An aerial filming company flies its own camera drones by video link, close behind cars and skiers. Its crews also repair them between takes and pay for every broken part. They need a bare frame kit for an eight-rotor FPV camera drone, 300 a year. Motors, electronics and battery are added by the crews.

A rotor support broken in a crash must come off with hand tools while the circuit boards stay in place. One person sets the camera's pitch on the ground, so the camera must not drop when it is released. It must also move between drone and tripod without tools.

The frame has to accept:
- motors with four M3 holes on a 19 mm circle, and 8 inch propellers
- three boards with M3 holes on a 30.5 mm square, and a transmitter with M2 holes on a 20 mm square
- a pilot camera 20 mm wide, a receiver of 18 × 18 × 4.8 mm and two SMA aerials
- a battery 50 mm deep, on a 20 mm strap
- a cinema camera with a 1/4-20 thread, and tripod heads for 38 mm, 45° dovetail plates

| Target | Value |
|---|---|
| Opposite motor axes | 400 mm apart |
| Full thrust | 160 N, giving about 4 g |
| Cinema camera | 1 to 2 kg, centre 50 mm above its base |
| Camera pitch | 0 to 35° up, held at 4 g |
| Rotor vibration, 100 to 500 Hz | reduced at the camera |
| Hard landing | 4.5 kg at 1 m/s, no damage |
| Bare frame in its case | 370 × 370 × 230 mm |
| Frame mass | 1,000 g at most |
| Storage in a closed vehicle | 60 °C |
| Works cost of the kit | €250 at most |

The designer's answer:

Positions are from the craft's centre: x right, y forward, z up from the arms' underside. Radii run along an arm.

**Loads that size the frame**

- Thrust: 160 N over four supports is 40 N each.
- Camera: 2 kg × 10 m/s² × 4 = 80 N.
- Landing: 4.5 kg at 1 m/s carries 2.25 J, or 0.56 J a leg.

**Eight rotors on a 400 mm diagonal**

1. *Four coaxial pairs.* Eight rotors spread evenly round a 200 mm radius would stand 2 × 200 × sin 22.5° = 153 mm apart, and 203 mm propellers would collide. Four pairs stand 283 mm apart. The bare frame is then 330 mm long, so it needs no folding joints to enter the case.

2. *Separate arms.* A one-piece cross would be lighter by its joints, but one broken corner would scrap it and strip the electronics. Each arm is 15.5 × 8 mm and lies between two 3 mm body plates. One M4 bolt at radius 56 holds it. Its forked root slides round a board screw and into a central key.

3. *Carbon sheet for flight.* The middle plate supports the arm out to radius 80. Bending there is 40 N × 120 mm / 165 mm³ = 29 MPa. The arm itself bends 40 × 120³ / (3 × 55,000 × 661) = 0.6 mm. The plate's lobe takes about 114 N at its end, which gives 114 × 24 / 27 = 101 MPa across the bolt hole. Woven carbon and epoxy has 600 MPa along its fibres, so the parts list names that sheet for every routed part. But the lobes run at 45° to the body plates' length, and at 45° to its weave the sheet is far weaker. These plates must be cut with the weave along the lobes, which the parts list doesn't say yet. Phenolic laminate would be cheaper and some 60 g lighter. But at an estimated 8 GPa its arms would bend over 4 mm, and 101 MPa is close to its strength. A set cut from it serves trial fits only and must not fly.

4. *A plate for each motor.* Two motors back to back cover each other's screws. So each is first screwed to its own 3 mm plate, and the heads sink into 6.2 mm holes in the arm. Three countersunk screws then hold each plate to threaded bushes in the arm. The bushes are 7.5 mm long, so the plates clamp the arm and not the bushes.

**A bay that stays wired**

5. *A 20 mm bay.* Nine spacers carry the top plate. Two boards on grommets, with their nuts, take 1.5 + 2 × 6.6 + 2.4 = 17.1 mm. The third board sits behind them. Motor leads run along the arms and enter at the open sides. The battery hangs below on a strap through slots in the middle plate.

**Keeping rotor vibration from the camera**

6. *Six soft stations under the whole tilt mechanism.* Each has a silicone body and two rings, together about 40 N/mm. A 2 kg camera on its 0.3 kg mount bounces at √(240,000 / 2.3) / 2π = 51 Hz, and a 1 kg camera at 68 Hz.

7. *Why not four.* At 35° the camera's centre lies 10 mm behind the rear stations. With six, a camera near the middle of its slide puts 34 N on each rear station at 4 g. That gives 0.86 mm, so each ring relaxes 0.43 mm of its 0.5 mm squeeze. Without the middle pair it would be 44 N, and each ring would relax 0.55 mm and come loose. Slid fully back, the camera puts 41 N there even with six, and the rear rings just go slack. The mount's own 0.3 × 40 = 12 N, spread over the six, comes on top of these loads.

**Pitch that one person can set**

8. *Friction hinges and slotted stays.* Disc springs press each of the two hinges with 600 N on a bronze bush. Drag is about 2 × 600 N × 0.14 × 2 faces × 4 mm = 1.3 N m. The camera, centred in its clamp, pulls with 0.5 N m, and with 0.9 N m when slid fully forward.

9. *Locks away from the hinge.* A lock on the hinge would grip at a radius of about 4 mm. The stays act 36 to 41 mm from it. At 4 g a camera slid fully forward gives 3.6 N m, which puts 50 N in each stay. An M4 screw at 2 N m clamps with about 2.5 kN, which holds 250 N even at a friction of 0.1. The ends of the slots stop the tilt at 0 and 35°.

10. *Dovetail clamp.* A hand knob presses the jaw on a 38 mm shoe that also fits the tripod heads. At 35° and 4 g the shoe is pushed along its bed with 46 N. A jaw force of 500 N holds 2 × 500 × 0.15 = 150 N. A 3 mm pin in the clamp's bed runs in a pocket under the shoe, so a slack knob does not let it slide out. Stop screws under the shoe would stand out 1.65 mm and foul a tripod head with a flat bed. The pocket is 6.8 mm wide, so with the jaw wide open the shoe can shift 3 mm off the fixed lip and lift out. A second pocket lets the shoe go in either way round. Plates without such pockets do not fit the drone's clamp.

**Landing beside turning propellers**

11. *Paired leg plates with a soft foot.* Two 2.5 mm plates hook over tabs on the body plates and hold a TPU foot between them. At an estimated 110 N/mm, a foot stops its 0.56 J in 3.2 mm with 350 N. The soles stand 67.5 mm below the arms. That leaves about 13 mm under a 50 mm battery, and 10 mm with the feet pressed in.

**How each family is made at 300 a year**

- *Plates, arms, key, leg plates and stays:* routed from 8, 3 and 2.5 mm sheet. There is no tooling, so a crew can order one arm. Inside corners are rounded or relieved for the cutter.
- *Feet:* injection moulded. At 1,200 a year they can carry a tool, with 1° of draft and a slide on each side. The solid toes are slow to cool, an estimated 80 s.
- *Skid, inserts, cheeks, receiver tray and aerial holders:* printed in PETG, which stays stiff at 60 °C where PLA would soften. At this volume the €250 aim rules out a mould for each of these nine shapes.
- *Hinge blocks, stay blocks, clamp body, jaw and shoe:* milled from 6061 and anodised. Knob, caps, sleeves and bushes are turned.
- *Dampers and rings:* pressed from silicone of 30 Shore A. The shoe's pads are die cut from rubber sheet, and the jaw's springs are coiled from stainless wire.
- *Bought:* screws, nuts, washers, spacers, threaded bushes, disc springs, pins, grommets, camera screw and bubble level.

**Order of assembly**

1. Press nuts and bushes into plates and arms; screw on the motor plates, which the crew takes off again to fit the motors.
2. Lay key, inserts and arms on the bottom plate, close with the middle plate, and fit screws, bolts, spacers and grommets.
3. Build the legs onto their tabs. Fit the skid, then slide the pilot camera's and receiver's mounts down their spacers.
4. Screw hinges and lower stay blocks to the platform. Screw the aerial holders to the top plate, bolt the platform to it through the dampers, then fit it to its spacers. Keys pass the platform's windows and edges.
5. Add camera plate, clamp, shoe, jaw, knob and stays; set the angle and tighten the four locks.

To change an arm, take out its M4 bolt (at the front, with a short key under the stay), ease the board screw at its fork from below, and draw it outward between the leg plates.

**Check against the brief**

- Motor axes 400 mm: met.
- Propellers: met at rest, but narrowly; in a hard landing, to be tested. A disc reaches to radius 98.4 and the toes to 95, so a lower rotor at toe level would pass 3.4 mm away. But the toes begin 56 mm below the arm's underside. A 28 mm outrunner, about 30 mm tall on its 3 mm plate, turns its rotor some 23 mm above them, beside the leg. The leg's edge, at about radius 91, leaves 98.4 − 91 = about 7 mm. The front dampers' eyes stay about 8 mm clear in plan.
- Full thrust: 101 MPa at the worst section worked, in carbon only and with its weave along the lobes; to be tested.
- Camera pitch 0 to 35°: met. Holding at 4 g, and staying put when released: to be tested.
- Vibration: to be tested. By a simple one-mass working, 0.36 of a 100 Hz shake passes to a 2 kg camera but 0.88 to a 1 kg one. Light cameras gain little at the lowest rotor speeds, and a 2 kg camera slid fully back slackens the rear rings at 4 g. Both stay open: light cameras need softer dampers, and the rear rings more squeeze or a shorter slide.
- Hard landing: to be tested. Leg plates see an estimated 160 MPa.
- Case: met, 330 × 326 × 200 mm at full tilt.
- Mass: estimated at 970 g; to be weighed. The 292 cm³ of carbon sheet at 1.6 g/cm³ is 468 g, and all else is 502 g. Only 30 g is in hand.
- Motors: met, with four 3.2 mm holes on a 19 mm circle.
- Boards, transmitter, pilot camera, receiver, aerials, battery and cinema camera: met by their seats. In that order these are M3 on 30.5 mm, M2 on 20 mm, a 20 mm gap, a pocket of 18.2 × 18.2 × 4.9 mm, two 6.5 mm holes, 22 mm strap slots and a 1/4-20 screw.
- Tripod change without tools: met, with 7.5 turns of the knob. Nothing stands out under the shoe, so heads with a flat or a grooved bed take it. No pin catches it there, so the camera must be held until the head's clamp is tight.
- Arm change with boards in place: met.
- 60 °C: to be tested. PETG should hold its shape, but the inserts clamped between plates may creep; how much tension their screws keep has to be worked out before release.
- Cost: not costed; to be worked out with carbon sheet, which raises it. Routed sheet, printed small parts, repeated pieces and standard spacers serve it.

design.py (build123d, millimetres) builds the pieces and their assembly, and ends with product, the parts list, where each made piece names the folder of its shop programs. Its other words: bodies: what moves as one, the first standing still; joins: how the copies of a body hold; joints: a tree, each at 0 in the pose drawn; after: joints that move first; holds_by: the pair that keeps a setting, or hand, or load; lifted: off the floor for this move; stops: copies that meet at the end of a range; loops: pins that close a linkage; followers: pushed along until they touch; springs: their two ends; order: each copy with the way it comes from, and how far; show: about six seconds of the product at work; comes_out: pulls right out; along: threaded on before the wire is fixed; part_of: the larger machine; yearly: how many are made in a year; spec: the ratings, loads, sizes and flows of such a product; tools: tool points with their payload. Part 1 of 2:

FILE: design.py
"""X8 cinelifter frame, 400 mm: carbon airframe with a damped, tilting camera plate and an Arca-Swiss clamp."""

from math import atan2, cos, degrees, dist, hypot, radians, sin

from build123d import *

# An outline is a list of corners (x, y) or (x, y, radius); a _HALF is mirrored about the centre line.

# Sheets and holes
ARM_T, PLATE_T, THIN_T = 8, 3, 2.5
SHEET_PLAY = 0.4  # twice what a sheet's thickness strays
CORNER_R, WINDOW_R = 2, 1.1  # routed corners: outlines, windows
M2_CLEAR, M25_CLEAR, M3_CLEAR, M4_CLEAR, M5_CLEAR = 2.2, 2.7, 3.2, 4.2, 5.5
PRINT_PLAY = 0.3  # added to a printed hole
PRESS_NUT_HOLE = {2: 3.7, 2.5: 4.2, 3: 4.2}
EDGE_BREAK, DRAFT = 0.3, 1

# Bought fasteners
BUTTON_HEAD = {2.5: (4.7, 1.4, 1.5), 3: (5.7, 1.65, 2), 4: (7.6, 2.2, 2.5)}  # ISO 7380: diameter, height, key
CAP_HEAD = {4: (7, 4, 3), 5: (8.5, 5, 4)}  # ISO 4762
SUNK_HEAD = {3: (6.72, 1.86, 2), 4: (8.96, 2.48, 2.5)}  # ISO 10642
WASHER_BORE = 4.3
SPRING_WASHER = (9, WASHER_BORE, 1)  # DIN 6796 M4: 1.3 high until its screw presses it flat
NUT_FLANGE_D, NUT_FLATS, NUT_H, NUT_THREAD = 10.5, 7, 5, 3.6
POST_D, POST_L = 5, 20
BUSH_D, BUSH_L, BUSH_HOLE = 4.5, 7.5, 4.4  # knurled bushes, shorter than the arm is thick so that the motor plates clamp it
INSERT_D, INSERT_L = 3.5, 4
PRESS_NUT_D, PRESS_NUT_H, PRESS_NUT_SHANK = 5.6, 1.5, 1.5  # broaching nuts
PRESS_NUT_BITE = 0.1  # the shank over its hole; the knurl's teeth, 0.5 over, cut their own way in
GROMMET_D, GROMMET_WAIST, GROMMET_H, BOARD_T = 6, 4, 6.6, 1.6
BOARD_NUT_FLATS, BOARD_NUT_H = 5.5, 2.4

# Levels: the underside of each plate
DAMPER_H = 4.5
BOTTOM_Z = -PLATE_T
MIDDLE_Z = ARM_T
BAY_Z = MIDDLE_Z + PLATE_T
TOP_Z = BAY_Z + POST_L
PLATFORM_Z = TOP_Z + PLATE_T + DAMPER_H

# Arms: x along the arm, +y the side toward the centre line
MOTOR_R = 400 / 2
ARM_ANGLES = (45, 135, 225, 315)
ARM_W, ARM_ROOT_R, ARM_BOLT_R = 15.5, 15, 56
MOTOR_CIRCLE, MOTOR_BORE = 19, 6.5  # 4 x M3 on a 19 mm circle, as on 28 mm outrunners
MOTOR_HEAD_ROOM = 6.2  # for the heads of the motor screws
PAD_FLANK = [(-30.5, ARM_W / 2), (-25.5, 12.7, 4), (-21.5, 12.7, 4), (-16.5, ARM_W / 2), (-12.7, ARM_W / 2), (-9, 11.5)]
PAD_GUARD = [(22, 11.5, 4), (33.2, 0.3, 1.3), (20.3, 0.3), (8.5, -11.5)]
PAD_NOTCH = [(-26, -3), (-26, 3)]
PAD_SCREWS, PAD_SCREW_SINK = [(-23.5, 8), (-23.5, -8), (21.5, 5.7)], (ARM_T - BUSH_L) / 2
KEY_REACH, KEY_PLAY, KEY_HORN, KEY_R = 19.5, 0.1, 3.2, 1.6
KEY_HOLES, KEY_HOLE_D = [(6, 6), (-6, 6)], 7

# Body screws
STACK = 30.5  # standard controller pattern
TAIL_STACK_Y = -62.75
STACK_BOARDS, TAIL_BOARDS = 2, 1  # a four-channel speed controller on each pattern, the flight controller over the centre one
VTX, VTX_Y = 20, 62  # standard transmitter pattern
NOSE_POST, CENTRE_POST, TAIL_POST = (14, 91.5), (0, 88), (12.5, -104)
WAIST_POSTS = [(20, 33.5), (20, -33.5)]
INSERT_SCREW, SKID_FRONT_SCREW, SKID_REAR_SCREW = (12.75, 40.5), (14.3, 102.5), (10, 76.5)

# Bottom and middle plates
LEG_BAR_L, BOTTOM_LOBE_R, MIDDLE_LOBE_R = 22, 77, 80
LOBE_W = LEG_BAR_L + 0.2  # the leg screws spring the leg plates onto the lobes' edges
TAB_R, TAB_W, TAB_PLAY = 69.5, 7, 0.2
BOTTOM_HALF = [(9, -79), (12, -82.5), (19.7, -82.5, 4), (19.7, -74.5), (17, -71.5), (17, -54), (19.7, -51), (19.7, -42), (30, -42, 0), (25.3, -20, 0),
               (25.3, 20, 0), (30, 42, 0), (15.7, 42, 1.1), (15.7, 85), (18, 88), (18, 106.5, 3.5), (11.5, 106.5), (7, 101)]
BOTTOM_WINDOWS = [[(1.7, 41), (5.5, 44), (5.5, 76), (1.7, 76)],
                  [(2, 19.5), (6, 19.5), (10, 23), (10, 27.5), (5, 33), (2, 31)],
                  [(2, -18.5), (7.5, -25), (11, -22.5), (5.5, -16.5), (5.5, -0.5), (10.3, 4.8), (7.3, 8.3), (2, 2)],
                  [(4, -34), (4, -41), (7.5, -44.3), (10, -42), (10, -37.5), (6.5, -34)],
                  [(2, -48.5), (2, -67.5), (4.5, -71), (6.8, -71), (6.8, -52), (4, -48.5)]]
NOSE_HOLE_Y, NOSE_HOLE_D = 90, 10.5  # passes the centre post's screw
TAIL_END_HALF = [(6, -103.7), (10, -108.3), (16.4, -108.3, 4), (16.4, -83.5)]
MIDDLE_HALF = [*TAIL_END_HALF, (19.5, -80.5), (19.5, -42), (36, -42, 0), (36, 42, 0), (18.3, 42), (18.3, 95.8, 4), (10.5, 95.8), (6.5, 91.5)]
MIDDLE_WINDOWS = [[(1.7, 46), (5.5, 49), (5.5, 83), (1.7, 83)],
                  [(2, 28), (6, 28), (9, 31), (9, 35), (5, 40), (2, 40)],
                  [(3, -19), (3, -28), (11, -28), (11, -23), (7, -19)],
                  [(3.3, -59), (3.3, -72), (7, -72), (7, -59)],
                  [(26, -11), (29, -11), (29, 11), (26, 11)]]  # the last: slots for a 20 mm battery strap
BUTTERFLY_HALF = [(0, -83.3), (3.3, -80.5), (6.5, -83.5), (6.5, -89.5), (3, -93.5), (0, -90.7)]

# Dampers: silicone of 30 Shore A. A damper and its two rings give 40 N/mm, so a 2 kg camera on its 0.3 kg mount
# bounces at 51 Hz and a 1 kg camera at 68 Hz, under the rotors' 100 to 500 Hz
DAMPER_SPOTS = [(47, -20.5), (51.5, 20.5), (40.5, 80)]
DAMPER_LOBE_D, DAMPER_D, DAMPER_EDGE_R = 17.5, 16, 0.8
DAMPER_HOLE, SPIGOT_H = 9, 2.3
SLEEVE_D = 6
SLEEVE_GRIP, SLEEVE_EASE = 0.1, 0.4  # the rubber's bores: tight at a web, free at the spigots' ends
RING_D, RING_T = 15, 3
DAMPER_WALL, RING_WALL, RUBBER_WEB, RUBBER_R = 1.8, 1.3, 1.2, 0.5  # both are hollow and bear on their rims only
SQUEEZE = 0.5  # on the damper and on each ring: 13 N
DAMPER_WASHER_T = 1.2
CAP_H, CAP_RIM, CAP_TOP_D = 1.5, 0.7, 11
CONE_WASHER_D, CONE_WASHER_H, CONE_WASHER_TOP_D, CONE_WASHER_SINK = 12, 2, 8, 1
SLEEVE_Z = TOP_Z - RING_T + SQUEEZE
CAP_Z = PLATFORM_Z + PLATE_T + RING_T - SQUEEZE
SLEEVE_L = CAP_Z - SLEEVE_Z

# Top plate and platform
REAR_OUTRIGGER = [(41, -26.5, 0), (49.1, -18.4, 0)]
SIDE_OUTRIGGER = [(51.5, 14.5, 0), (51.5, 26.5, 0)]
TOP_HALF = [*TAIL_END_HALF, (19, -80.5), (19, -42), (25, -36), (25, -10.5, 4), *REAR_OUTRIGGER, (28, 2.7), (28, 14.5), *SIDE_OUTRIGGER, (28, 26.5), (28, 47),
            (43, 64.5), (43, 70.5), (46.5, 74, 0), (38.3, 82, 0), (24.3, 68), (18.3, 68), (18.3, 95.8, 4), (10.5, 95.8), (7, 92.5)]
TOP_WINDOWS = [[(4, -61), (4, -71), (7.6, -75), (7.6, -64), (6, -61)],
               [(4, -22), (4, -28), (7, -31.3), (11, -27.5), (7, -22)],
               [(1.5, -3), (6, -1), (6, 6), (1.5, 6)],
               [(2, 44.5), (6.8, 48), (6.8, 51.5), (2, 51.5)],
               [(1.7, 57.5), (6.5, 61), (6.5, 65.5), (1.7, 65.5)],
               [(1.5, 69), (6.5, 69), (6.5, 84), (1.5, 84)]]
CHEVRON_HALF = [(0, -39.5), (7.6, -47), (7.6, -57.5), (4, -53.5), (4, -48.5), (0, -44.5)]
PLATFORM_HALF = [(14.5, 0), (26, -11.5), (26, -19.5, 5), (34, -19.5), *REAR_OUTRIGGER, (35.5, -4.8), (35.5, 14.5), *SIDE_OUTRIGGER, (35.5, 26.5), (35.5, 65.5),
                 (45.2, 75.2, 0), (38.3, 82, 0), (27, 70.7), (19.7, 70.7), (9, 60)]
PLATFORM_WINDOWS = [[(2, 44), (12, 44), (12, 50), (7, 55), (2, 55)], [(3, 9), (15, 9), (21, 15), (21, 29), (23.5, 31.5), (23.5, 37), (3, 37)]]  # a key reaches the top plate's screws

# Legs: corners as (radius along the arm, z)
LEG_OUTLINE = [(62.5, 11.5), (65, 15), (73.5, 15), (76.5, 18.5), (83.3, 18.5, 4), (83.3, 10), (78, 3), (78, -15), (89.5, -25.5, 4), (91, -55.5, 4), (81.3, -55.5, 4),
               (76, -29), (66, -20.5), (66, -14.5), (62.5, -11)]
LEG_BARS = [(79, 14.2), (67, -8.5)]
LEG_SLOTS = [(BOTTOM_Z, SHEET_PLAY), (MIDDLE_Z, 3 * SHEET_PLAY)]  # level and play: the lower slot locates the leg, the upper allows for three sheets
FOOT_BARS = [(85, -28.5), (86, -50.5)]
LEG_WINDOWS = [[(70, -17), (75.3, -17), (75.3, -24), (70, -19.5)], [(77.5, -19), (83, -23.5), (80, -27), (77.5, -24.5)],
               [(78.8, -30), (84.5, -34), (80, -36.3)], [(81, -39), (85, -36.3), (88, -37.5), (88.2, -43.5), (85, -46), (82, -44.5)]]
FOOT_W = LEG_BAR_L
FOOT_SHIN = [(79.5, -24, 3), (89.5, -24, 3), (91.3, -57, 0), (81.5, -57, 0)]
FOOT_TOE = [(81.5, -55.8, 0), (92, -55.8, 1), (95, -58.5), (94.5, -67.5, 2.5), (88.5, -67.5, 2.5), (85.5, -59.5), (81.5, -58.3, 1)]
SOLE_HALF = [(4, -65, 4), (9, -67.8, 3), (12.3, -67.8, 2.5), (13.6, -61, 4), (13.6, 0, 0)]  # across the foot: two toes and an arch
SOLE_R = 91.5  # the sole's crown, from which its draft falls away
FOOT_POCKET_HALF, FOOT_POCKET_DEPTH, FOOT_POCKET_BEVEL = [(0, -51), (8.3, -44), (8.3, -35), (0, -26)], 1.3, 35
FOOT_CORE = [(83.7, -33.5), (87.6, -33.5), (88.2, -45.5), (84.4, -45.5)]  # hollow between the bars
FOOT_CORE_R, FOOT_BORE = 1.5, POST_D + 0.3  # the bores narrow inward and grip the bars

# Nose skid and the inserts between the plates
SKID_T, SKID_SEAT, SKID_BEVEL = 4, 3, 1.8
SKID_HALF = [(4, 73), (6.5, 70), (15.7, 70, 3), (15.7, 85), (10.7, 88.5), (10.7, 94), (19.5, 96.5, 3), (19.5, 107.5, 5), (11.5, 107.5, 3), (7.5, 103)]
SKID_HOLE_HALF = [(2.7, 96), (2.7, 93.3, 1), (4.6, 91.5), (4.6, 87.5), (0, 82.5)]
SKID_VENT, SKID_VENT_SIZE, SKID_VENT_ANGLE = (4.5, 79.7), (5, 1.7), 40
NOSE_INSERT = [(9.7, 37.5), (15.5, 37.5), (18.7, 41), (18.7, 87), (17.6, 89), (17.6, 95, 3), (10.4, 95, 3), (10.4, 88), (14.5, 84), (14.5, 47), (9.7, 43)]
TAIL_INSERT_HALF = [(9, -79.2), (12, -82.5), (19.7, -82.5, 4), (19.7, -43.5, 3), (11.5, -43.5, 3), (11.5, -50), (16, -54), (16, -71), (11, -76)]

# Pilot camera cheeks and the receiver mount: corners as (y, z)
CHEEK_PLAY, CHEEK_SLEEVE_D, CHEEK_BEVEL = PRINT_PLAY / 2, 8.8, 0.8
CHEEK_LOW, CHEEK_HIGH = BAY_Z + CHEEK_PLAY, TOP_Z - CHEEK_PLAY
CAMERA_GAP, CAMERA_CHEEK_T = 20, 6  # for a 19 or 20 mm micro camera
NOSE_BAR = (118.5, 7)
CAMERA_WEB = [(NOSE_POST[1], CHEEK_LOW, 0), (101, CHEEK_LOW), (112, 3.2), (122, 3.2, 3.7), (122, 12, 4), (109, CHEEK_HIGH, 4), (NOSE_POST[1], CHEEK_HIGH, 0)]
GUARD_EAR, GUARD_X, GUARD_T = [(113, 5, 0), (120, -2.5, 3), (128.5, -2.5, 3.5), (127.5, 4, 3), (119, 14, 0)], 11.8, 2.8
CAMERA_PIVOT, CAMERA_LOCK_R, CAMERA_SWING, CAMERA_HEAD_D, CAMERA_WALL = (108, 21), 6, 40, 4.5, 3
TAIL_GAP, TAIL_CHEEK_T, TAIL_HEAD_D = 25, 4.3, 6.2
TAIL_BARS, TAIL_SINKS = [(-113.5, 26), (-123, 17.5)], (1.3, 2.3)
TAIL_WEB = [(TAIL_POST[1], CHEEK_LOW, 0), (TAIL_POST[1], CHEEK_HIGH, 0), (-121, CHEEK_HIGH, 4), (-128.5, 25, 3), (-128.5, 13, 4), (-112, CHEEK_LOW)]
TRAY_W, TRAY_LUG_GAP = 24.6, 15
TRAY_AT, TRAY_SLOPE = (-111, 32.5), 35  # the floor is level in fast flight
TRAY_SIDE = [(-109.3, 23), (-109.3, 33), (-114, 37.5, 1), (-135.3, 24.5, 1), (-132.3, 12, 1), (-119, 12.8)]
TRAY_FRONT, TRAY_WINDOW, TRAY_WINDOW_Y = -111.5, (9, 4.2), -116.5  # the window passes the receiver's lead

# The tray's seat: y along its floor, z square to it. The receiver is tipped in under two corner lips and snaps under the clip
TRAY_POCKET, TRAY_POCKET_H, TRAY_POCKET_AT, TRAY_LIP = 18.2, 4.9, 13.4, 4  # for a satellite receiver of 18 x 18 x 4.8
TRAY_FLARE, TRAY_FLARE_H = 2.1, 12.3  # the lips' undersides rise at 20 degrees and the rear wall leans by 10, so that it swings in
TRAY_FLOOR, TRAY_BACK, TRAY_EDGE_R = 1.8, -25, 0.7
TRAY_TAB_HALF, TRAY_TAB_Z, TRAY_TAB_T = [(6.6, -1.5, 1), (5.5, 2.7)], 3.5, 2
TRAY_CLIP = [(-27.8, -3.5), (-24.6, 4.9), (-22.5, 4.9), (-21.8, 5.1, 0.2), (-23, 7.8), (-24.6, 7.8), (-28.9, -3.5)]  # a leaf 1 mm thick with a barb: 2 % of strain as the receiver passes
TRAY_CLIP_W, TRAY_SLIT, TRAY_CLIP_ROOT = 9, 0.8, -2.8  # slits free the leaf from the wall
TRAY_BOW_HALF, TRAY_BOW_Z, TRAY_BOW_T = [(4.4, -23.6, 1), (4.4, -25.7, 1), (0, -27.5, 5)], 6.3, 1.5  # the clip's thumb tab

# Antenna mounts: x along the front arm, y across it
ANTENNA_AT, ANTENNA_W, ANTENNA_SCREW_PITCH = (70.7, 18.7), 12.5, 6
ANTENNA_PLAN_HALF = [(ANTENNA_W / 2, 9), (ANTENNA_W / 2, -16.8, 3)]
ANTENNA_SIDE = [(9, 0, 0), (-5.5, 0, 0), (-7.3, 2.8, 1), (-16.8, -1.8, 1), (-14.5, -7.5, 1), (-9, -6), (9, -6, 3)]
SMA_AT, SMA_LEAN, SMA_HOLE = (-12.2, 0.4), 26, 6.5  # SMA bulkhead socket
SMA_NOTCH_PITCH = 12.2  # as on a two-hole SMA flange
SMA_WALL, SMA_FLATS, SMA_CORNERS = 2.5, 8.3, 9.6  # a slot holds its 8 mm hexagon

# Tilt mechanism: y along the camera plate from the tilt axis, z square to it
TILT = 35
BLOCK_PITCH, BLOCK_FOOT, LUG_R = 20, 4.5, 5
HINGE_H, HINGE_W, HINGE_BASE_X, HINGE_TOP_X = 10, 8, 30, 28
# Each hinge screw clamps a collared bush to the outer lug. The inner lug runs on the bush, and two disc springs press it onto
# the collar with 600 N: the two hinges drag with 1.3 N m or more, twice the moment of a 2 kg camera
HINGE_BORE, HINGE_FIT, HINGE_LEAD_IN, COLLAR_D, COLLAR_T = 6, 0.03, 0.5, 10, 1  # reamed H7
HINGE_WASHER = (12, 6.1, 0.5)  # DIN 988
DISC_D, DISC_BORE, DISC_T, DISC_FREE, DISC_FITTED = 12.5, 6.2, 0.7, 1, 0.8  # DIN 2093 A
HINGE_LUG_T = HINGE_W / 2 + (HINGE_BASE_X - HINGE_TOP_X - COLLAR_T) / 2
JOURNAL_L, SPIGOT_L = HINGE_LUG_T + HINGE_WASHER[2] + 2 * DISC_FITTED, HINGE_LUG_T - 0.5  # the bush's two ends
STAY_BLOCK_H, STAY_BLOCK_X, STAY_BLOCK_W, STAY_X = 5, 31, 10, 37
BLOCK_L, BLOCK_R = BLOCK_PITCH + HINGE_W, 3.9
BLOCK_Z = PLATFORM_Z + PLATE_T
TILT_Y, TILT_Z = -4.5, BLOCK_Z + HINGE_H
STAY_Y, STAY_Z = 36, BLOCK_Z + STAY_BLOCK_H  # the stays' ends keep under the camera at every tilt
LOCK_Y, LOCK_Z = 47.7, HINGE_H - STAY_BLOCK_H
LOCK_L, LOCK_PITCH = 12, 0.7  # M4
STAY_W, LOCK_WASHER = 11, (12, WASHER_BORE, 1)  # ISO 7093 M4
STAY_BUSH_L, STAY_SLOT_W = THIN_T - SHEET_PLAY, SLEEVE_D + 0.2  # the bushes are shorter than the stay is thick, so both its ends are clamped
CAMERA_PLATE_HALF = [(33, -14.5, 3), (33, 29), (36.5, 33), (36.5, 60, 4), (24.5, 71.5), (24.5, 80), (30.5, 86), (30.5, 102), (24.3, 107), (24.3, 122, 4)]
CAMERA_PLATE_WINDOWS = [[(17.6, 93.5), (21, 93.5), (21, 117), (17.6, 117)], [(6, 66), (15.2, 71.5), (15.2, 78), (9, 78), (6, 74.5)]]
LENS_SLOT_HALF = [(3.5, 80, 3.4), (3.5, 114)]  # for the 1/4 inch screw of a lens rest

# Clamp: about its middle, z from the camera plate
CLAMP_Y, CLAMP_L, CLAMP_H, CLAMP_FLOOR = 23.5, 65, 14, 10
SHOE_W, SHOE_L, SHOE_T, SHOE_R = 38, 60, 9, 4  # Arca-Swiss: 38 mm dovetail at 45 degrees
DOVETAIL_LAND, DOVETAIL_H = 0.8, 4.5
DOVETAIL_X, LIP_X, BODY_X = SHOE_W / 2 + DOVETAIL_LAND, 16.5, 15.5
BACK_X, JAW_X, CLAMP_END_X, CLAMP_FLAT = -32, 31.5, 25, 15
CLAMP_BEVEL = 0.4
JAW_LIFT, JAW_TRAVEL = 0.3, 6  # wide open, the lips let the shoe lift out
CLAMP_SCREWS = [(0, 6.5), (0, -6.5)]
SHOE_TRAVEL = 10
STOP_X, STOP_D, STOP_L, STOP_H, STOP_SEAT = -10.8, 3, 8, 1.6, 2.98  # a pin pressed into the bed, so that the shoe's underside stays flat
STOP_POCKET_X, STOP_POCKET_W, STOP_POCKET_DEPTH, STOP_POCKET_R = 12.3, 6.8, 2, 1.5  # wide enough for the shoe to shift 3 mm and lift out
SPINDLE_Z, SPINDLE_D, SPINDLE_PITCH, SPINDLE_L, SPINDLE_GRIP, SPINDLE_THREAD = 5.5, 5, 0.8, 45, 9, 10.5
PIN_Y, PIN_D, PIN_L, PIN_GRIP, PIN_HOLE, PIN_HOLE_DEPTH = 15.5, 4, 20, 8, 4.1, 11.5
PIN_SEAT = 3.98  # reamed, a press fit for the m6 pin
SPRING_Y, SPRING_D, SPRING_WIRE, SPRING_HOLE, SPRING_BODY_DEPTH, SPRING_JAW_DEPTH = 9, 4.5, 0.5, 5, 8, 7
SPRING_FITTED, SPRING_FREE, SPRING_COILS = SPRING_BODY_DEPTH + LIP_X - BODY_X + SPRING_JAW_DEPTH, 24, 13
LEVEL_X, LEVEL_D, LEVEL_H, LEVEL_PLAY = -25.7, 9, 4, 0.2
TICK_DEPTH, TICK_ENDS = 0.15, {1: 20, 5: 20.8, 10: 22}
TICKS = [-30, -25, *range(-20, 21), 25, 30]
KNOB_D, KNOB_L, KNOB_NECK_D, KNOB_NECK_L, KNOB_CONE_L, KNOB_CHAMFER = 20, 29, 10, 6, 5, 1  # the grip has a diamond knurl
KNOB_BLEND_R = 4
KNOB_BORE = 9
KNOB_WASHER = (10, 5.3, 1)  # ISO 7089 M5
KNOB_X = JAW_X + KNOB_WASHER[2]
SPINDLE_X = BODY_X - SPINDLE_GRIP + SPINDLE_L
KNOB_THREAD = SPINDLE_X - JAW_TRAVEL - KNOB_X
GRIP_PAD_L, GRIP_PAD_W, GRIP_PAD_R, GRIP_PAD_T, GRIP_PAD_SINK, GRIP_PAD_PLAY = 20, 10.4, 4.8, 1.5, 0.8, 0.15
GRIP_PADS = [(-7.5, 22.8, 0), (12.2, 18, 90), (12.2, -5, 90)]  # and the same turned half round
CAMERA_SCREW_Y, CAMERA_SCREW_D, CAMERA_SCREW_L, CAMERA_SCREW_HEAD, CAMERA_SCREW_TIP = 3, 6.35, 9.5, (14, 4.2), 0.6  # 1/4-20 UNC
CAMERA_SCREW_PITCH, CAMERA_SCREW_NECK = 1.27, (4.5, 4.5)
SHOE_SLOT, SHOE_SLOT_W, KEYHOLE_D, KEYHOLE_DEPTH = (-9.5, 11.5), 6.6, 11, 2
NECK_SLOT_W = 4.8  # passes the screw's neck but not its thread, which enters by a tapped hole under the keyhole
CHANNEL_W, CHANNEL_DEPTH = 15, 4.5

ON_FLOOR = (Align.CENTER, Align.CENTER, Align.MIN)
HANGING = (Align.CENTER, Align.CENTER, Align.MAX)
SIDES = (1, -1)
THROUGH = 100


def flipped(corners):
    """The mirror image about the centre line."""
    return [(-x, *rest) for x, *rest in corners]


def both(*spots):
    """Each spot, right and left."""
    return [(side * x, *rest) for x, *rest in spots for side in SIDES]


def whole(half):
    return half + flipped([corner for corner in half[::-1] if corner[0]])


def square(pitch, y=0):
    return both((pitch / 2, y + pitch / 2), (pitch / 2, y - pitch / 2))


def profile(corners, radius=0, plane=Plane.XY):
    """A face through the corners, each rounded by its own radius or the common one."""
    radii = {corner[:2]: corner[2] if len(corner) > 2 else radius for corner in corners}
    with BuildSketch(plane) as sketch:
        Polygon(*radii, align=None)
        for r in sorted(set(radii.values()) - {0}):
            fillet([v for v in sketch.vertices() if any(radii[spot] == r and dist(spot, (v.X, v.Y)) < 1e-4 for spot in radii)], r)
    return sketch.sketch


def window_pairs(windows):
    return [profile(corners, WINDOW_R) for window in windows for corners in (window, flipped(window))]


def sharp_corners(sketch):
    """The corners of the outline that are not yet rounded."""
    edges = sketch.face().outer_wire().order_edges()
    kinks = [b @ 0 for a, b in zip([edges[-1], *edges], edges) if (a % 1).get_angle(b % 0) > 1]
    return [v for v in sketch.vertices() if any((Vector(v) - kink).length < 1e-4 for kink in kinks)]


def tick_end(y):
    return TICK_ENDS[max(step for step in TICK_ENDS if y % step == 0)]


def lock_spot(tilt):
    """The lock screw's y and z from the stay's pivot, at that tilt."""
    a = radians(tilt)
    return TILT_Y + LOCK_Y * cos(a) - LOCK_Z * sin(a) - STAY_Y, TILT_Z + LOCK_Y * sin(a) + LOCK_Z * cos(a) - STAY_Z


def stay_lean(tilt):
    return -degrees(atan2(*lock_spot(tilt)))


def block_screws(x, y):
    return both((x, y - BLOCK_PITCH / 2), (x, y + BLOCK_PITCH / 2))


STAY_SLOT = hypot(*lock_spot(0)), hypot(*lock_spot(TILT))
LONG_POSTS, TAIL_POSTS = both(NOSE_POST, *WAIST_POSTS), both(TAIL_POST)
POSTS = [*LONG_POSTS, *TAIL_POSTS, CENTRE_POST]
STACK_SCREWS, TAIL_SCREWS, VTX_SCREWS = square(STACK), square(STACK, TAIL_STACK_Y), square(VTX, VTX_Y)
STACKS = [(STACK_SCREWS, STACK_BOARDS), (TAIL_SCREWS, TAIL_BOARDS)]
DAMPERS = both(*DAMPER_SPOTS)
PLATFORM_SCREWS = block_screws(HINGE_BASE_X, TILT_Y) + block_screws(STAY_BLOCK_X, STAY_Y)
CAMERA_PLATE_SCREWS = block_screws(HINGE_TOP_X, 0) + block_screws(STAY_BLOCK_X, LOCK_Y)
ANTENNAS = [Rot(0, 0, side * ARM_ANGLES[0]) * Pos(side * ANTENNA_AT[0], ANTENNA_AT[1]) for side in SIDES]
ANTENNA_SCREWS = [tuple((mount * Pos(side * ANTENNA_SCREW_PITCH / 2, 0)).position)[:2] for mount in ANTENNAS for side in SIDES]
PAD_OUTLINE = PAD_FLANK + PAD_GUARD + [(x, -y, *r) for x, y, *r in PAD_FLANK[::-1]]
GRIP_PAD_PLACES = [Rot(0, 0, turn) * Pos(x, y) * Rot(0, 0, angle) for turn in (0, 180) for x, y, angle in GRIP_PADS]


# Carbon pieces

def make_arm():
    with BuildPart() as arm:
        with BuildSketch():
            add(profile([(ARM_ROOT_R, ARM_W / 2), *[(MOTOR_R + x, *rest) for x, *rest in PAD_OUTLINE], (ARM_ROOT_R, -ARM_W / 2)], CORNER_R))
            # The fork slides onto a board screw, so one bolt frees the arm
            SlotCenterPoint((ARM_ROOT_R, 0), (hypot(*STACK_SCREWS[0]), 0), M3_CLEAR, mode=Mode.SUBTRACT)
        extrude(amount=ARM_T)
        with Locations((ARM_BOLT_R, 0)):
            Hole(M4_CLEAR / 2)
        with Locations((MOTOR_R, 0)):
            Hole(MOTOR_BORE / 2)
            with PolarLocations(MOTOR_CIRCLE / 2, 4, 45):
                Hole(MOTOR_HEAD_ROOM / 2)
            with Locations(*PAD_SCREWS):
                Hole(BUSH_HOLE / 2)
    return arm.part


def make_motor_plate_left():
    with BuildPart() as plate:
        extrude(profile(PAD_OUTLINE + PAD_NOTCH, CORNER_R), PLATE_T)
        Hole(MOTOR_BORE / 2)
        with PolarLocations(MOTOR_CIRCLE / 2, 4, 45):
            Hole(M3_CLEAR / 2)
        with Locations(*[(*spot, PLATE_T) for spot in PAD_SCREWS]):
            CounterSinkHole(M3_CLEAR / 2, SUNK_HEAD[3][0] / 2 + PAD_SCREW_SINK, counter_sink_angle=90)
    return plate.part


def make_motor_plate_right():
    with BuildPart() as plate:
        mirror(make_motor_plate_left(), Plane.XZ)
    return plate.part


def lobed_outline(half, reach):
    """A body plate with a lobe along each arm, and a tab for each leg plate."""
    with BuildSketch() as sketch:
        add(profile(whole(half), CORNER_R))
        with PolarLocations(reach / 2, 4, ARM_ANGLES[0]):
            RectangleRounded(reach, LOBE_W, WINDOW_R)
        fillet(sharp_corners(sketch), CORNER_R)
        with PolarLocations(TAB_R, 4, ARM_ANGLES[0]):
            RectangleRounded(TAB_W, LOBE_W + 2 * THIN_T, 2 * EDGE_BREAK)
            with GridLocations(TAB_W + 2 * WINDOW_R, LOBE_W, 2, 2):  # reliefs let the leg plates seat
                Circle(WINDOW_R, mode=Mode.SUBTRACT)
    return sketch.sketch


def make_bottom_plate():
    with BuildPart() as plate:
        with BuildSketch():
            add(lobed_outline(BOTTOM_HALF, BOTTOM_LOBE_R))
            add(window_pairs(BOTTOM_WINDOWS), mode=Mode.SUBTRACT)
        extrude(amount=PLATE_T)
        with Locations((0, NOSE_HOLE_Y)):
            Hole(NOSE_HOLE_D / 2)
        with PolarLocations(ARM_BOLT_R, 4, ARM_ANGLES[0]):
            Hole(M4_CLEAR / 2)
        with Locations(*STACK_SCREWS, *TAIL_SCREWS, *LONG_POSTS):
            Hole(M3_CLEAR / 2)
        with Locations(*both(INSERT_SCREW)):
            Hole(M25_CLEAR / 2)
        with Locations(*both(SKID_FRONT_SCREW, SKID_REAR_SCREW)):
            Hole(PRESS_NUT_HOLE[3] / 2)
    return plate.part


def make_middle_plate():
    with BuildPart() as plate:
        with BuildSketch():
            add(lobed_outline(MIDDLE_HALF, MIDDLE_LOBE_R))
            add([*window_pairs(MIDDLE_WINDOWS), profile(whole(BUTTERFLY_HALF), WINDOW_R)], mode=Mode.SUBTRACT)
        extrude(amount=PLATE_T)
        with PolarLocations(ARM_BOLT_R, 4, ARM_ANGLES[0]):
            Hole(M4_CLEAR / 2)
        with Locations(*POSTS):
            Hole(M3_CLEAR / 2)
        with Locations(*STACK_SCREWS, *TAIL_SCREWS, *both(INSERT_SCREW)):
            Hole(PRESS_NUT_HOLE[3] / 2)
        with Locations(*VTX_SCREWS):
            Hole(PRESS_NUT_HOLE[2] / 2)
    return plate.part


def make_centre_key():
    # Four sockets that take the arm roots
    side = ARM_W / 2 + KEY_PLAY
    jamb = [(ARM_ROOT_R - KEY_PLAY, side, KEY_R), (KEY_REACH, side, 0.5), (KEY_REACH, side + KEY_HORN, 1)]
    socket = [(x, -y, r) for x, y, r in jamb[::-1]] + jamb
    with BuildPart() as key:
        extrude(profile([(*tuple(Vector(x, y).rotate(Axis.Z, angle))[:2], r) for angle in ARM_ANGLES for x, y, r in socket]), ARM_T)
        with Locations(*KEY_HOLES):
            Hole(KEY_HOLE_D / 2)
    return key.part


def damper_outline(half):
    """A plate with an eye at each damper."""
    with BuildSketch() as sketch:
        add(profile(whole(half), CORNER_R))
        with Locations(*DAMPERS):
            Circle(DAMPER_LOBE_D / 2)
        fillet(sharp_corners(sketch), CORNER_R)
        with Locations(*DAMPERS):
            Circle(DAMPER_HOLE / 2, mode=Mode.SUBTRACT)
    return sketch.sketch


def make_top_plate():
    with BuildPart() as plate:
        with BuildSketch():
            add(damper_outline(TOP_HALF))
            add(window_pairs(TOP_WINDOWS), mode=Mode.SUBTRACT)
            add([profile(whole(half), WINDOW_R) for half in (BUTTERFLY_HALF, CHEVRON_HALF)], mode=Mode.SUBTRACT)
        extrude(amount=PLATE_T)
        with Locations(*POSTS):
            Hole(M3_CLEAR / 2)
        with Locations(*ANTENNA_SCREWS):
            Hole(M25_CLEAR / 2)
    return plate.part


def make_platform():
    with BuildPart() as plate:
        with BuildSketch():
            add(damper_outline(PLATFORM_HALF))
            add(window_pairs(PLATFORM_WINDOWS), mode=Mode.SUBTRACT)
        extrude(amount=PLATE_T)
        with Locations(*[(*spot, PLATE_T) for spot in PLATFORM_SCREWS]):
            CounterSinkHole(M3_CLEAR / 2, SUNK_HEAD[3][0] / 2, counter_sink_angle=90)
    return plate.part


def make_camera_plate():
    with BuildPart() as plate:
        with BuildSketch():
            add(profile(whole(CAMERA_PLATE_HALF), CORNER_R))
            add([*window_pairs(CAMERA_PLATE_WINDOWS), profile(whole(LENS_SLOT_HALF), WINDOW_R)], mode=Mode.SUBTRACT)
        extrude(amount=PLATE_T)
        with Locations(*[(*spot, PLATE_T) for spot in CAMERA_PLATE_SCREWS]):
            CounterSinkHole(M3_CLEAR / 2, SUNK_HEAD[3][0] / 2, counter_sink_angle=90)
        with Locations(*[(x, CLAMP_Y + y) for x, y in CLAMP_SCREWS]):
            Hole(M4_CLEAR / 2)
    return plate.part


def make_leg_plate():
    slot_w = TAB_W + TAB_PLAY
    with BuildPart() as plate:
        with BuildSketch():
            add(profile(LEG_OUTLINE, CORNER_R))
            add([profile(window, WINDOW_R) for window in LEG_WINDOWS], mode=Mode.SUBTRACT)
            for z, play in LEG_SLOTS:
                with Locations((TAB_R, z + PLATE_T / 2)):
                    Rectangle(slot_w, PLATE_T + play, mode=Mode.SUBTRACT)
                    with GridLocations(slot_w - 2 * WINDOW_R, PLATE_T + play, 2, 2):  # corner reliefs in the long sides leave the ends flat for the tabs
                        Circle(WINDOW_R, mode=Mode.SUBTRACT)
        extrude(amount=THIN_T)
        with Locations(*LEG_BARS, *FOOT_BARS):
            Hole(M3_CLEAR / 2)
    return plate.part


def make_stay():
    with BuildPart() as stay:
        with BuildSketch():
            SlotCenterPoint((0, STAY_SLOT[1] / 2), (0, STAY_SLOT[1]), STAY_W)
            SlotCenterPoint((0, sum(STAY_SLOT) / 2), (0, STAY_SLOT[1]), STAY_SLOT_W, mode=Mode.SUBTRACT)  # its ends stop the tilt
        extrude(amount=THIN_T)
        Hole(STAY_SLOT_W / 2)
    return stay.part


# Feet

def foot_cores(side):
    """The bores for the bars and the hollow between them, from one side to the middle."""
    with BuildSketch(Plane.XZ.offset(-side * FOOT_W / 2)) as mouths:
        add(profile(FOOT_CORE, FOOT_CORE_R))
        with Locations(*FOOT_BARS):
            Circle(FOOT_BORE / 2)
    with BuildPart() as cores:
        extrude(mouths.sketch, side * FOOT_W / 2, taper=DRAFT)
    return cores.part


def make_foot():
    (top_r, top_z, _), *_, (low_r, low_z, _) = FOOT_SHIN
    lean = (low_r - top_r) / (top_z - low_z)
    shin = Plane((top_r + lean * top_z, 0, 0), (0, 1, 0), (1, 0, lean))
    with BuildPart() as foot:
        extrude(profile(FOOT_TOE, CORNER_R, Plane.XZ), FOOT_W, both=True)
        extrude(profile(whole(SOLE_HALF), plane=Plane.YZ.offset(SOLE_R)), FOOT_W, both=True, taper=DRAFT, mode=Mode.INTERSECT)
        extrude(profile(FOOT_SHIN, plane=Plane.XZ), FOOT_W / 2, both=True)
        extrude(profile(whole(FOOT_POCKET_HALF), CORNER_R, shin), FOOT_POCKET_DEPTH, both=True, taper=FOOT_POCKET_BEVEL, mode=Mode.SUBTRACT)
        add([foot_cores(side) for side in SIDES], mode=Mode.SUBTRACT)
    return foot.part


# Printed pieces

def make_nose_skid():
    with BuildPart() as skid:
        extrude(profile(whole(SKID_HALF), CORNER_R), SKID_T)
        chamfer(skid.edges().group_by(Axis.Z)[-1], SKID_BEVEL)
        with BuildSketch():
            add(profile(whole(SKID_HOLE_HALF), CORNER_R))
            for side in SIDES:
                with Locations((side * SKID_VENT[0], SKID_VENT[1])):
                    SlotOverall(*SKID_VENT_SIZE, rotation=side * SKID_VENT_ANGLE)
        extrude(amount=SKID_T, mode=Mode.SUBTRACT)
        for spot, d, clear in ((SKID_FRONT_SCREW, 3, M3_CLEAR), (SKID_REAR_SCREW, 2.5, M25_CLEAR)):
            with Locations(*both((*spot, SKID_T))):
                CounterBoreHole((clear + PRINT_PLAY) / 2, BUTTON_HEAD[d][0] / 2 + PRINT_PLAY, SKID_T - SKID_SEAT)
    return skid.part


def make_nose_insert():
    with BuildPart() as insert:
        extrude(profile(NOSE_INSERT, CORNER_R), ARM_T)
        with Locations(NOSE_POST):
            Hole((M3_CLEAR + PRINT_PLAY) / 2)
        with Locations(INSERT_SCREW):
            Hole((M25_CLEAR + PRINT_PLAY) / 2)
    return insert.part


def make_tail_insert():
    with BuildPart() as insert:
        extrude(profile(whole(TAIL_INSERT_HALF), CORNER_R), ARM_T)
        with Locations(*TAIL_SCREWS):
            Hole((M3_CLEAR + PRINT_PLAY) / 2)
    return insert.part


def make_camera_cheek_right():
    inside = Plane.YZ.offset(CAMERA_GAP / 2)
    with BuildPart() as cheek:
        extrude(profile(CAMERA_WEB, CORNER_R, inside), CAMERA_CHEEK_T)
        chamfer([edge for edge in cheek.faces().filter_by(Plane.YZ).edges() if edge.center().Y > NOSE_POST[1] + 1], CHEEK_BEVEL)
        extrude(profile(GUARD_EAR, plane=Plane.YZ.offset(GUARD_X)), GUARD_T)
        with Locations((*NOSE_POST, CHEEK_LOW)):
            Cylinder(CHEEK_SLEEVE_D / 2, CHEEK_HIGH - CHEEK_LOW, align=ON_FLOOR)
            Hole((POST_D + PRINT_PLAY) / 2)
        split(bisect_by=inside)
        with BuildSketch(inside):
            with Locations(NOSE_BAR):
                Circle((M3_CLEAR + PRINT_PLAY) / 2)
            with Locations(CAMERA_PIVOT):
                Circle(M2_CLEAR / 2)
            with BuildLine(mode=Mode.PRIVATE) as swing:
                CenterArc(CAMERA_PIVOT, CAMERA_LOCK_R, 180, CAMERA_SWING)
            SlotArc(swing.edge(), M2_CLEAR)
        extrude(amount=CAMERA_CHEEK_T, mode=Mode.SUBTRACT)
        with BuildSketch(inside.offset(CAMERA_WALL)):
            with Locations(CAMERA_PIVOT):
                Circle(CAMERA_HEAD_D / 2)
            SlotArc(swing.edge(), CAMERA_HEAD_D)
        extrude(amount=CAMERA_CHEEK_T, mode=Mode.SUBTRACT)
    return cheek.part


def make_camera_cheek_left():
    with BuildPart() as cheek:
        mirror(make_camera_cheek_right(), Plane.YZ)
    return cheek.part


def make_tail_cheek_right():
    inside = Plane.YZ.offset(TAIL_GAP / 2)
    with BuildPart() as cheek:
        extrude(profile(TAIL_WEB, CORNER_R, inside), TAIL_CHEEK_T)
        chamfer(cheek.edges().group_by(Axis.X)[-1].sort_by(Axis.Y)[:-1], CHEEK_BEVEL)
        with Locations((*TAIL_POST, CHEEK_LOW)):
            Cylinder(CHEEK_SLEEVE_D / 2, CHEEK_HIGH - CHEEK_LOW, align=ON_FLOOR)
            Hole((POST_D + PRINT_PLAY) / 2)
        for bar, sink in zip(TAIL_BARS, TAIL_SINKS):
            with Locations(inside.location * Pos(*bar, TAIL_CHEEK_T)):
                CounterBoreHole((M3_CLEAR + PRINT_PLAY) / 2, TAIL_HEAD_D / 2, sink)
    return cheek.part


def make_tail_cheek_left():
    with BuildPart() as cheek:
        mirror(make_tail_cheek_right(), Plane.YZ)
    return cheek.part


def tray_tab(half, plane, thickness):
    with BuildPart() as tab:
        extrude(profile(whole(half), CORNER_R), thickness)
        fillet(tab.faces().filter_by(Plane.XY).edges(), TRAY_EDGE_R)
    return plane * tab.part


def make_receiver_tray():
    seat = Pos(0, *TRAY_AT) * Rot(TRAY_SLOPE, 0, 0)
    pocket, half = seat * Pos(0, -TRAY_POCKET_AT), TRAY_POCKET / 2
    with BuildPart() as tray:
        extrude(profile(TRAY_SIDE, CORNER_R, Plane.YZ), TRAY_W / 2, both=True)
        section = [(half, 0), (half, TRAY_POCKET_H), (-half - TRAY_FLARE, TRAY_FLARE_H), (-half, 0)]
        extrude(profile(section, plane=Plane(pocket * Plane.YZ.location)), half, both=True, mode=Mode.SUBTRACT)
        with BuildSketch(Plane(pocket)) as mouth:
            Rectangle(TRAY_POCKET, TRAY_POCKET)
            chamfer(mouth.vertices().group_by(Axis.Y)[-1], TRAY_LIP)
        extrude(amount=THROUGH, mode=Mode.SUBTRACT)
        with Locations(seat * Pos(0, TRAY_BACK, -TRAY_FLOOR)):
            Box(TRAY_LUG_GAP, THROUGH, THROUGH, align=(Align.CENTER, Align.MIN, Align.MAX), mode=Mode.SUBTRACT)
        with Locations((0, TRAY_FRONT + THROUGH / 2)):
            Box(TRAY_LUG_GAP, THROUGH, THROUGH, mode=Mode.SUBTRACT)
        add(tray_tab(TRAY_TAB_HALF, Plane(seat).offset(TRAY_TAB_Z), TRAY_TAB_T))
        with Locations((0, TRAY_WINDOW_Y)):
            Box(*TRAY_WINDOW, THROUGH, mode=Mode.SUBTRACT)
        with Locations(pocket * Pos(0, -TRAY_POCKET / 2, TRAY_CLIP_ROOT)):
            Box(TRAY_CLIP_W + 2 * TRAY_SLIT, THROUGH, THROUGH, align=(Align.CENTER, Align.MAX, Align.MIN), mode=Mode.SUBTRACT)
        extrude(profile(TRAY_CLIP, plane=Plane(seat * Plane.YZ.location)), TRAY_CLIP_W / 2, both=True)
        add(tray_tab(TRAY_BOW_HALF, Plane(seat).offset(TRAY_BOW_Z), TRAY_BOW_T))
        with BuildSketch(Plane.YZ):
            with Locations(*TAIL_BARS):
                Circle((POST_D + PRINT_PLAY) / 2)
        extrude(amount=TRAY_W, both=True, mode=Mode.SUBTRACT)
    return tray.part


def make_antenna_mount():
    with BuildPart() as mount:
        extrude(profile(ANTENNA_SIDE, CORNER_R, Plane.YZ), ANTENNA_W, both=True)
        extrude(profile(whole(ANTENNA_PLAN_HALF), CORNER_R), THROUGH, both=True, mode=Mode.INTERSECT)
        with Locations(*both((ANTENNA_SCREW_PITCH / 2, 0))):
            Hole(INSERT_D / 2)
        with Locations(Pos(0, *SMA_AT) * Rot(SMA_LEAN, 0, 0)):
            Hole(SMA_HOLE / 2)
            with GridLocations(SMA_NOTCH_PITCH, 0, 2, 1):
                Hole(M2_CLEAR / 2, SMA_WALL)
            with Locations((0, SMA_CORNERS / 2, -SMA_WALL)):
                Box(SMA_FLATS, THROUGH, THROUGH, align=(Align.CENTER, Align.MAX, Align.MAX), mode=Mode.SUBTRACT)
    return mount.part


# Tilt blocks

def lug(height, x):
    """The round-topped upright of a block, on the plane at x."""
    with BuildSketch(Plane.YZ.offset(x)) as sketch:
        Rectangle(2 * LUG_R, height, align=(Align.CENTER, Align.MIN))
        with Locations((0, height)):
            Circle(LUG_R)
    return sketch.sketch


def make_hinge_block():
    with BuildPart() as block:
        with BuildSketch():
            RectangleRounded(HINGE_W, BLOCK_L, BLOCK_R)
        extrude(amount=BLOCK_FOOT)
        extrude(lug(HINGE_H, -HINGE_W / 2), HINGE_LUG_T)
        with GridLocations(0, BLOCK_PITCH, 1, 2):
            Hole(3 / 2)  # M3
        with Locations(Plane.YZ.location * Pos(0, HINGE_H, HINGE_LUG_T - HINGE_W / 2)):
            CounterSinkHole(HINGE_BORE / 2, HINGE_BORE / 2 + HINGE_LEAD_IN, counter_sink_angle=90)
    return block.part


def make_hinge_bush():
    with BuildPart() as bush:
        Cylinder((HINGE_BORE - HINGE_FIT) / 2, SPIGOT_L + COLLAR_T + JOURNAL_L, align=ON_FLOOR)
        chamfer(bush.edges().sort_by(Axis.Z)[-1], EDGE_BREAK / 2)
        with Locations((0, 0, SPIGOT_L)):
            Cylinder(COLLAR_D / 2, COLLAR_T, align=ON_FLOOR)
        Hole(M4_CLEAR / 2)
    return bush.part


def make_stay_block():
    back = STAY_X - STAY_BLOCK_X - STAY_BLOCK_W
    with BuildPart() as block:
        with BuildSketch():
            with Locations((back + STAY_BLOCK_W / 2, 0)):
                RectangleRounded(STAY_BLOCK_W, BLOCK_L, BLOCK_R)
        extrude(amount=BLOCK_FOOT)
        extrude(lug(STAY_BLOCK_H, back), STAY_BLOCK_W)
        with GridLocations(0, BLOCK_PITCH, 1, 2):
            Hole(3 / 2)  # M3
        with Locations(Plane.YZ.location * Pos(0, STAY_BLOCK_H)):
            Hole(4 / 2)  # M4
    return block.part


def make_stay_bush():
    return tube(SLEEVE_D, M4_CLEAR, STAY_BUSH_L)


# Clamp

def tick(y, side):
    """The vee section of an engraved scale line, at its outer end."""
    return profile([(y - TICK_DEPTH, CLAMP_H), (y, CLAMP_H - TICK_DEPTH), (y + TICK_DEPTH, CLAMP_H)], plane=Plane.YZ.offset(side * tick_end(y))).face()


def make_clamp_body():
    end = CLAMP_L / 2
    face = Plane.YZ.offset(BODY_X).location
    with BuildPart() as body:
        extrude(profile([(BODY_X, -end, 1), (BODY_X, end, 1), (-CLAMP_END_X, end, 4), (BACK_X, CLAMP_FLAT, 20), (BACK_X, -CLAMP_FLAT, 20), (-CLAMP_END_X, -end, 4)]), CLAMP_H)
        with Locations((LEVEL_X, 0, CLAMP_H)):
            Hole((LEVEL_D + LEVEL_PLAY) / 2, LEVEL_H)
        chamfer(body.edges().group_by(Axis.Z)[-1], CLAMP_BEVEL)
        bed = [(BODY_X, CLAMP_FLOOR), (BODY_X, CLAMP_H), (-LIP_X, CLAMP_H), (-LIP_X, CLAMP_FLOOR + DOVETAIL_X - LIP_X), (-DOVETAIL_X, CLAMP_FLOOR)]
        extrude(profile(bed, plane=Plane.XZ), CLAMP_L, both=True, mode=Mode.SUBTRACT)
        with Locations((STOP_X, 0, CLAMP_FLOOR)):
            Hole(STOP_SEAT / 2, STOP_L - STOP_H + 1)
        with Locations(*[(*spot, CLAMP_FLOOR - EDGE_BREAK) for spot in CLAMP_SCREWS]):
            Hole(M4_CLEAR / 2)
            Cone(M4_CLEAR / 2, SUNK_HEAD[4][0] / 2, (SUNK_HEAD[4][0] - M4_CLEAR) / 2, align=HANGING, mode=Mode.SUBTRACT)
            Cone(SUNK_HEAD[4][0] / 2, SUNK_HEAD[4][0] / 2 + EDGE_BREAK, EDGE_BREAK, align=ON_FLOOR, mode=Mode.SUBTRACT)
        with Locations(face * Pos(0, SPINDLE_Z)):
            Hole(SPINDLE_D / 2, SPINDLE_THREAD)
        with Locations(*[face * Pos(side * PIN_Y, SPINDLE_Z) for side in SIDES]):
            Hole(PIN_SEAT / 2, PIN_GRIP + 1)
        with Locations(*[face * Pos(side * SPRING_Y, SPINDLE_Z) for side in SIDES]):
            Hole(SPRING_HOLE / 2, SPRING_BODY_DEPTH)
        extrude([tick(y, -1) for y in TICKS if y], TICK_ENDS[10] - BODY_X, dir=(1, 0, 0), mode=Mode.SUBTRACT)
    return body.part


def make_clamp_jaw():
    end = CLAMP_L / 2
    face = Plane.YZ.offset(LIP_X).location
    with BuildPart() as jaw:
        outline = [(LIP_X, end, 1), (LIP_X, -end, 1), (CLAMP_END_X, -end, 4), (JAW_X, -CLAMP_FLAT, 20), (JAW_X, CLAMP_FLAT, 20), (CLAMP_END_X, end, 4)]
        extrude(profile(outline, plane=Plane.XY.offset(JAW_LIFT)), CLAMP_H - JAW_LIFT)
        chamfer(jaw.edges().group_by(Axis.Z)[-1], CLAMP_BEVEL)
        groove = [(BODY_X, CLAMP_FLOOR - JAW_LIFT), (DOVETAIL_X + JAW_LIFT, CLAMP_FLOOR - JAW_LIFT), (BODY_X, CLAMP_FLOOR + DOVETAIL_X - BODY_X)]
        extrude(profile(groove, plane=Plane.XZ), CLAMP_L, both=True, mode=Mode.SUBTRACT)
        with Locations(face * Pos(0, SPINDLE_Z)):
            Hole(M5_CLEAR / 2)
        with Locations(*[face * Pos(side * PIN_Y, SPINDLE_Z) for side in SIDES]):
            Hole(PIN_HOLE / 2, PIN_HOLE_DEPTH)
        with Locations(*[face * Pos(side * SPRING_Y, SPINDLE_Z) for side in SIDES]):
            Hole(SPRING_HOLE / 2, SPRING_JAW_DEPTH)
        extrude([tick(y, 1) for y in TICKS], TICK_ENDS[10] - BODY_X, dir=(-1, 0, 0), mode=Mode.SUBTRACT)
    return jaw.part


def shoe_slot(width):
    return SlotCenterPoint((0, sum(SHOE_SLOT) / 2), (0, SHOE_SLOT[1]), width, mode=Mode.PRIVATE)


def keyhole():
    with BuildSketch() as sketch:
        add(shoe_slot(SHOE_SLOT_W))
        with Locations((0, SHOE_SLOT[0])):
            Circle(KEYHOLE_D / 2)
        fillet(sharp_corners(sketch), CORNER_R)
    return sketch.sketch

def make_camera_shoe():
    edge = SHOE_W / 2
    groove = [(edge, DOVETAIL_LAND), (edge, DOVETAIL_H), (DOVETAIL_X - DOVETAIL_H, DOVETAIL_H)]
    with BuildPart() as shoe:
        with BuildSketch():
            RectangleRounded(SHOE_W, SHOE_L, SHOE_R)
            add(shoe_slot(NECK_SLOT_W), mode=Mode.SUBTRACT)
        extrude(amount=SHOE_T)
        extrude(Pos(0, 0, SHOE_T) * keyhole(), -KEYHOLE_DEPTH, mode=Mode.SUBTRACT)
        chamfer(shoe.edges().group_by(Axis.Z)[-1], CLAMP_BEVEL)
        with Locations((0, SHOE_SLOT[0])):
            Hole(CAMERA_SCREW_D / 2)  # 1/4-20 UNC
        for corners in (groove, flipped(groove)):
            extrude(profile(corners, plane=Plane.XZ), SHOE_L, both=True, mode=Mode.SUBTRACT)
        with BuildSketch():
            add(shoe_slot(CHANNEL_W))
        extrude(amount=CHANNEL_DEPTH, mode=Mode.SUBTRACT)
        with BuildSketch(Plane.XY.offset(SHOE_T)):
            with Locations(*GRIP_PAD_PLACES):
                RectangleRounded(GRIP_PAD_L + 2 * GRIP_PAD_PLAY, GRIP_PAD_W + 2 * GRIP_PAD_PLAY, GRIP_PAD_R + GRIP_PAD_PLAY)
        extrude(amount=-GRIP_PAD_SINK, mode=Mode.SUBTRACT)
        with BuildSketch():
            with GridLocations(2 * STOP_POCKET_X, 0, 2, 1):  # one on each side, so that the shoe fits either way round
                RectangleRounded(STOP_POCKET_W, 2 * SHOE_TRAVEL + STOP_D, STOP_POCKET_R)
        extrude(amount=STOP_POCKET_DEPTH, mode=Mode.SUBTRACT)
    return shoe.part


def make_shoe_pad():
    with BuildPart() as pad:
        with BuildSketch():
            RectangleRounded(GRIP_PAD_L, GRIP_PAD_W, GRIP_PAD_R)
        extrude(amount=GRIP_PAD_T)
    return pad.part


def make_clamp_knob():
    neck, rim = KNOB_NECK_D / 2, KNOB_D / 2
    section = [(0, 0), (neck, 0), (neck, KNOB_NECK_L, KNOB_BLEND_R), (rim, KNOB_NECK_L + KNOB_CONE_L), (rim, KNOB_L - KNOB_CHAMFER), (rim - KNOB_CHAMFER, KNOB_L), (0, KNOB_L)]
    with BuildPart() as knob:
        revolve(profile(section, plane=Plane.XZ))
        with Locations((0, 0, KNOB_L)):
            CounterBoreHole(SPINDLE_D / 2, KNOB_BORE / 2, KNOB_L - KNOB_THREAD)
    return knob.part


def tube(outside, bore, length):
    with BuildPart() as ring:
        Cylinder(outside / 2, length, align=ON_FLOOR)
        Hole(bore / 2)
    return ring.part


def make_jaw_spring():
    return tube(SPRING_D, SPRING_D - 2 * SPRING_WIRE, SPRING_FITTED)


# Dampers

def damper_bore():
    """Half the section of the damper's bore, as (radius, z)."""
    end = DAMPER_H / 2 + SPIGOT_H
    return [((SLEEVE_D + SLEEVE_EASE) / 2, -end), ((SLEEVE_D - SLEEVE_GRIP) / 2, 0), ((SLEEVE_D + SLEEVE_EASE) / 2, end)]


def make_damper():
    hub, rim, face = DAMPER_HOLE / 2, DAMPER_D / 2, (DAMPER_H + SQUEEZE) / 2
    upper = [(hub, DAMPER_H / 2 + SPIGOT_H, RUBBER_R), (hub, RUBBER_WEB / 2, RUBBER_R), (rim - DAMPER_WALL, RUBBER_WEB / 2, RUBBER_R), (rim - DAMPER_WALL, face, RUBBER_R), (rim, face, DAMPER_EDGE_R)]
    with BuildPart() as damper:
        revolve(profile(damper_bore() + upper + [(r, -z, edge) for r, z, edge in upper[::-1]], plane=Plane.XZ))
    return damper.part


def make_damper_ring():
    bore, rim, hollow = (SLEEVE_D - SLEEVE_GRIP) / 2, RING_D / 2, RING_T - RUBBER_WEB
    with BuildPart() as ring:
        revolve(profile([(bore, RING_T), (bore, hollow), (rim - RING_WALL, hollow, RUBBER_R), (rim - RING_WALL, 0, RUBBER_R), (rim, 0, RUBBER_R), (rim, RING_T)], plane=Plane.XZ))
    return ring.part


def make_damper_sleeve():
    return tube(SLEEVE_D, M4_CLEAR, SLEEVE_L)


def cone_washer(outside, top, height, sink=0):
    with BuildPart() as washer:
        revolve(profile([(0, 0), (outside / 2, 0), (outside / 2, CAP_RIM), (top / 2, height), (0, height)], plane=Plane.XZ))
        Hole(M4_CLEAR / 2)
        if sink:
            with Locations((0, 0, height)):
                Hole(CAP_HEAD[4][0] / 2 + 0.1, sink)
    return washer.part


def make_damper_cap():
    return cone_washer(DAMPER_D, CAP_TOP_D, CAP_H)


# Bought parts

def socket(key, z):
    with BuildSketch(Plane.XY.offset(z)) as sketch:
        RegularPolygon(key / 2, 6, major_radius=False)
    return sketch.sketch


def make_button_screw(d, length):
    head, high, key = BUTTON_HEAD[d]
    with BuildPart() as screw:
        with BuildSketch(Plane.XZ):
            with BuildLine():
                shank = Polyline((0.65 * key, high), (0, high), (0, -length), (0.4 * d, -length), (d / 2, 0.1 * d - length), (d / 2, 0), (head / 2, 0), (head / 2, 0.15 * high))
                RadiusArc(shank @ 0, shank @ 1, 0.6 * head)
            make_face()
        revolve()
        extrude(socket(key, high), -0.7 * high, mode=Mode.SUBTRACT)
    return screw.part


def make_cap_screw(d, length):
    head, high, key = CAP_HEAD[d]
    with BuildPart() as screw:
        Cylinder(head / 2, high, align=ON_FLOOR)
        Cylinder(d / 2, length, align=HANGING)
        rims = screw.edges().filter_by(GeomType.CIRCLE).sort_by(Axis.Z)
        chamfer([rims[0], rims[-1]], 0.1 * d)
        extrude(socket(key, high), -0.55 * high, mode=Mode.SUBTRACT)
    return screw.part


def make_sunk_screw(d, length):
    head, high, key = SUNK_HEAD[d]
    with BuildPart() as screw:
        revolve(profile([(0, 0), (0, -length), (0.4 * d, -length), (d / 2, 0.1 * d - length), (d / 2, -high), (head / 2, 0)], plane=Plane.XZ))
        extrude(socket(key, 0), -0.7 * high, mode=Mode.SUBTRACT)
    return screw.part


def make_flange_nut():
    with BuildPart() as nut:
        Cone(NUT_FLANGE_D / 2, NUT_FLANGE_D / 2 - 0.5, 1, align=ON_FLOOR)
        extrude(socket(NUT_FLATS, 0), NUT_THREAD)
        Cylinder(NUT_FLATS / 2 - 0.2, NUT_H, align=ON_FLOOR)
        fillet(nut.edges().sort_by(Axis.Z)[-1], 0.6)
        Hole(4 / 2)
    return nut.part


def make_press_nut(d):
    with BuildPart() as nut:
        Cylinder(PRESS_NUT_D / 2, PRESS_NUT_H, align=ON_FLOOR)
        Cylinder((PRESS_NUT_HOLE[d] + PRESS_NUT_BITE) / 2, PRESS_NUT_SHANK, align=HANGING)
        Hole(d / 2)
    return nut.part


def make_board_nut():
    with BuildPart() as nut:
        extrude(socket(BOARD_NUT_FLATS, 0), BOARD_NUT_H)
        Hole(3 / 2)
    return nut.part


def make_hinge_spring():
    with BuildPart() as disc:
        revolve(profile([(DISC_D / 2, 0), (DISC_D / 2, DISC_T), (DISC_BORE / 2, DISC_FREE), (DISC_BORE / 2, DISC_FREE - DISC_T)], plane=Plane.XZ))
    return disc.part


def make_standoff(length, outside=POST_D):
    with BuildPart() as standoff:
        Cylinder(outside / 2, length, align=ON_FLOOR)
        chamfer(standoff.edges().filter_by(GeomType.CIRCLE), 0.2)
        Hole(3 / 2)
    return standoff.part


def make_antenna_insert():
    with BuildPart() as insert:
        Cylinder(INSERT_D / 2, INSERT_L, align=HANGING)
        Hole(2.5 / 2)
    return insert.part
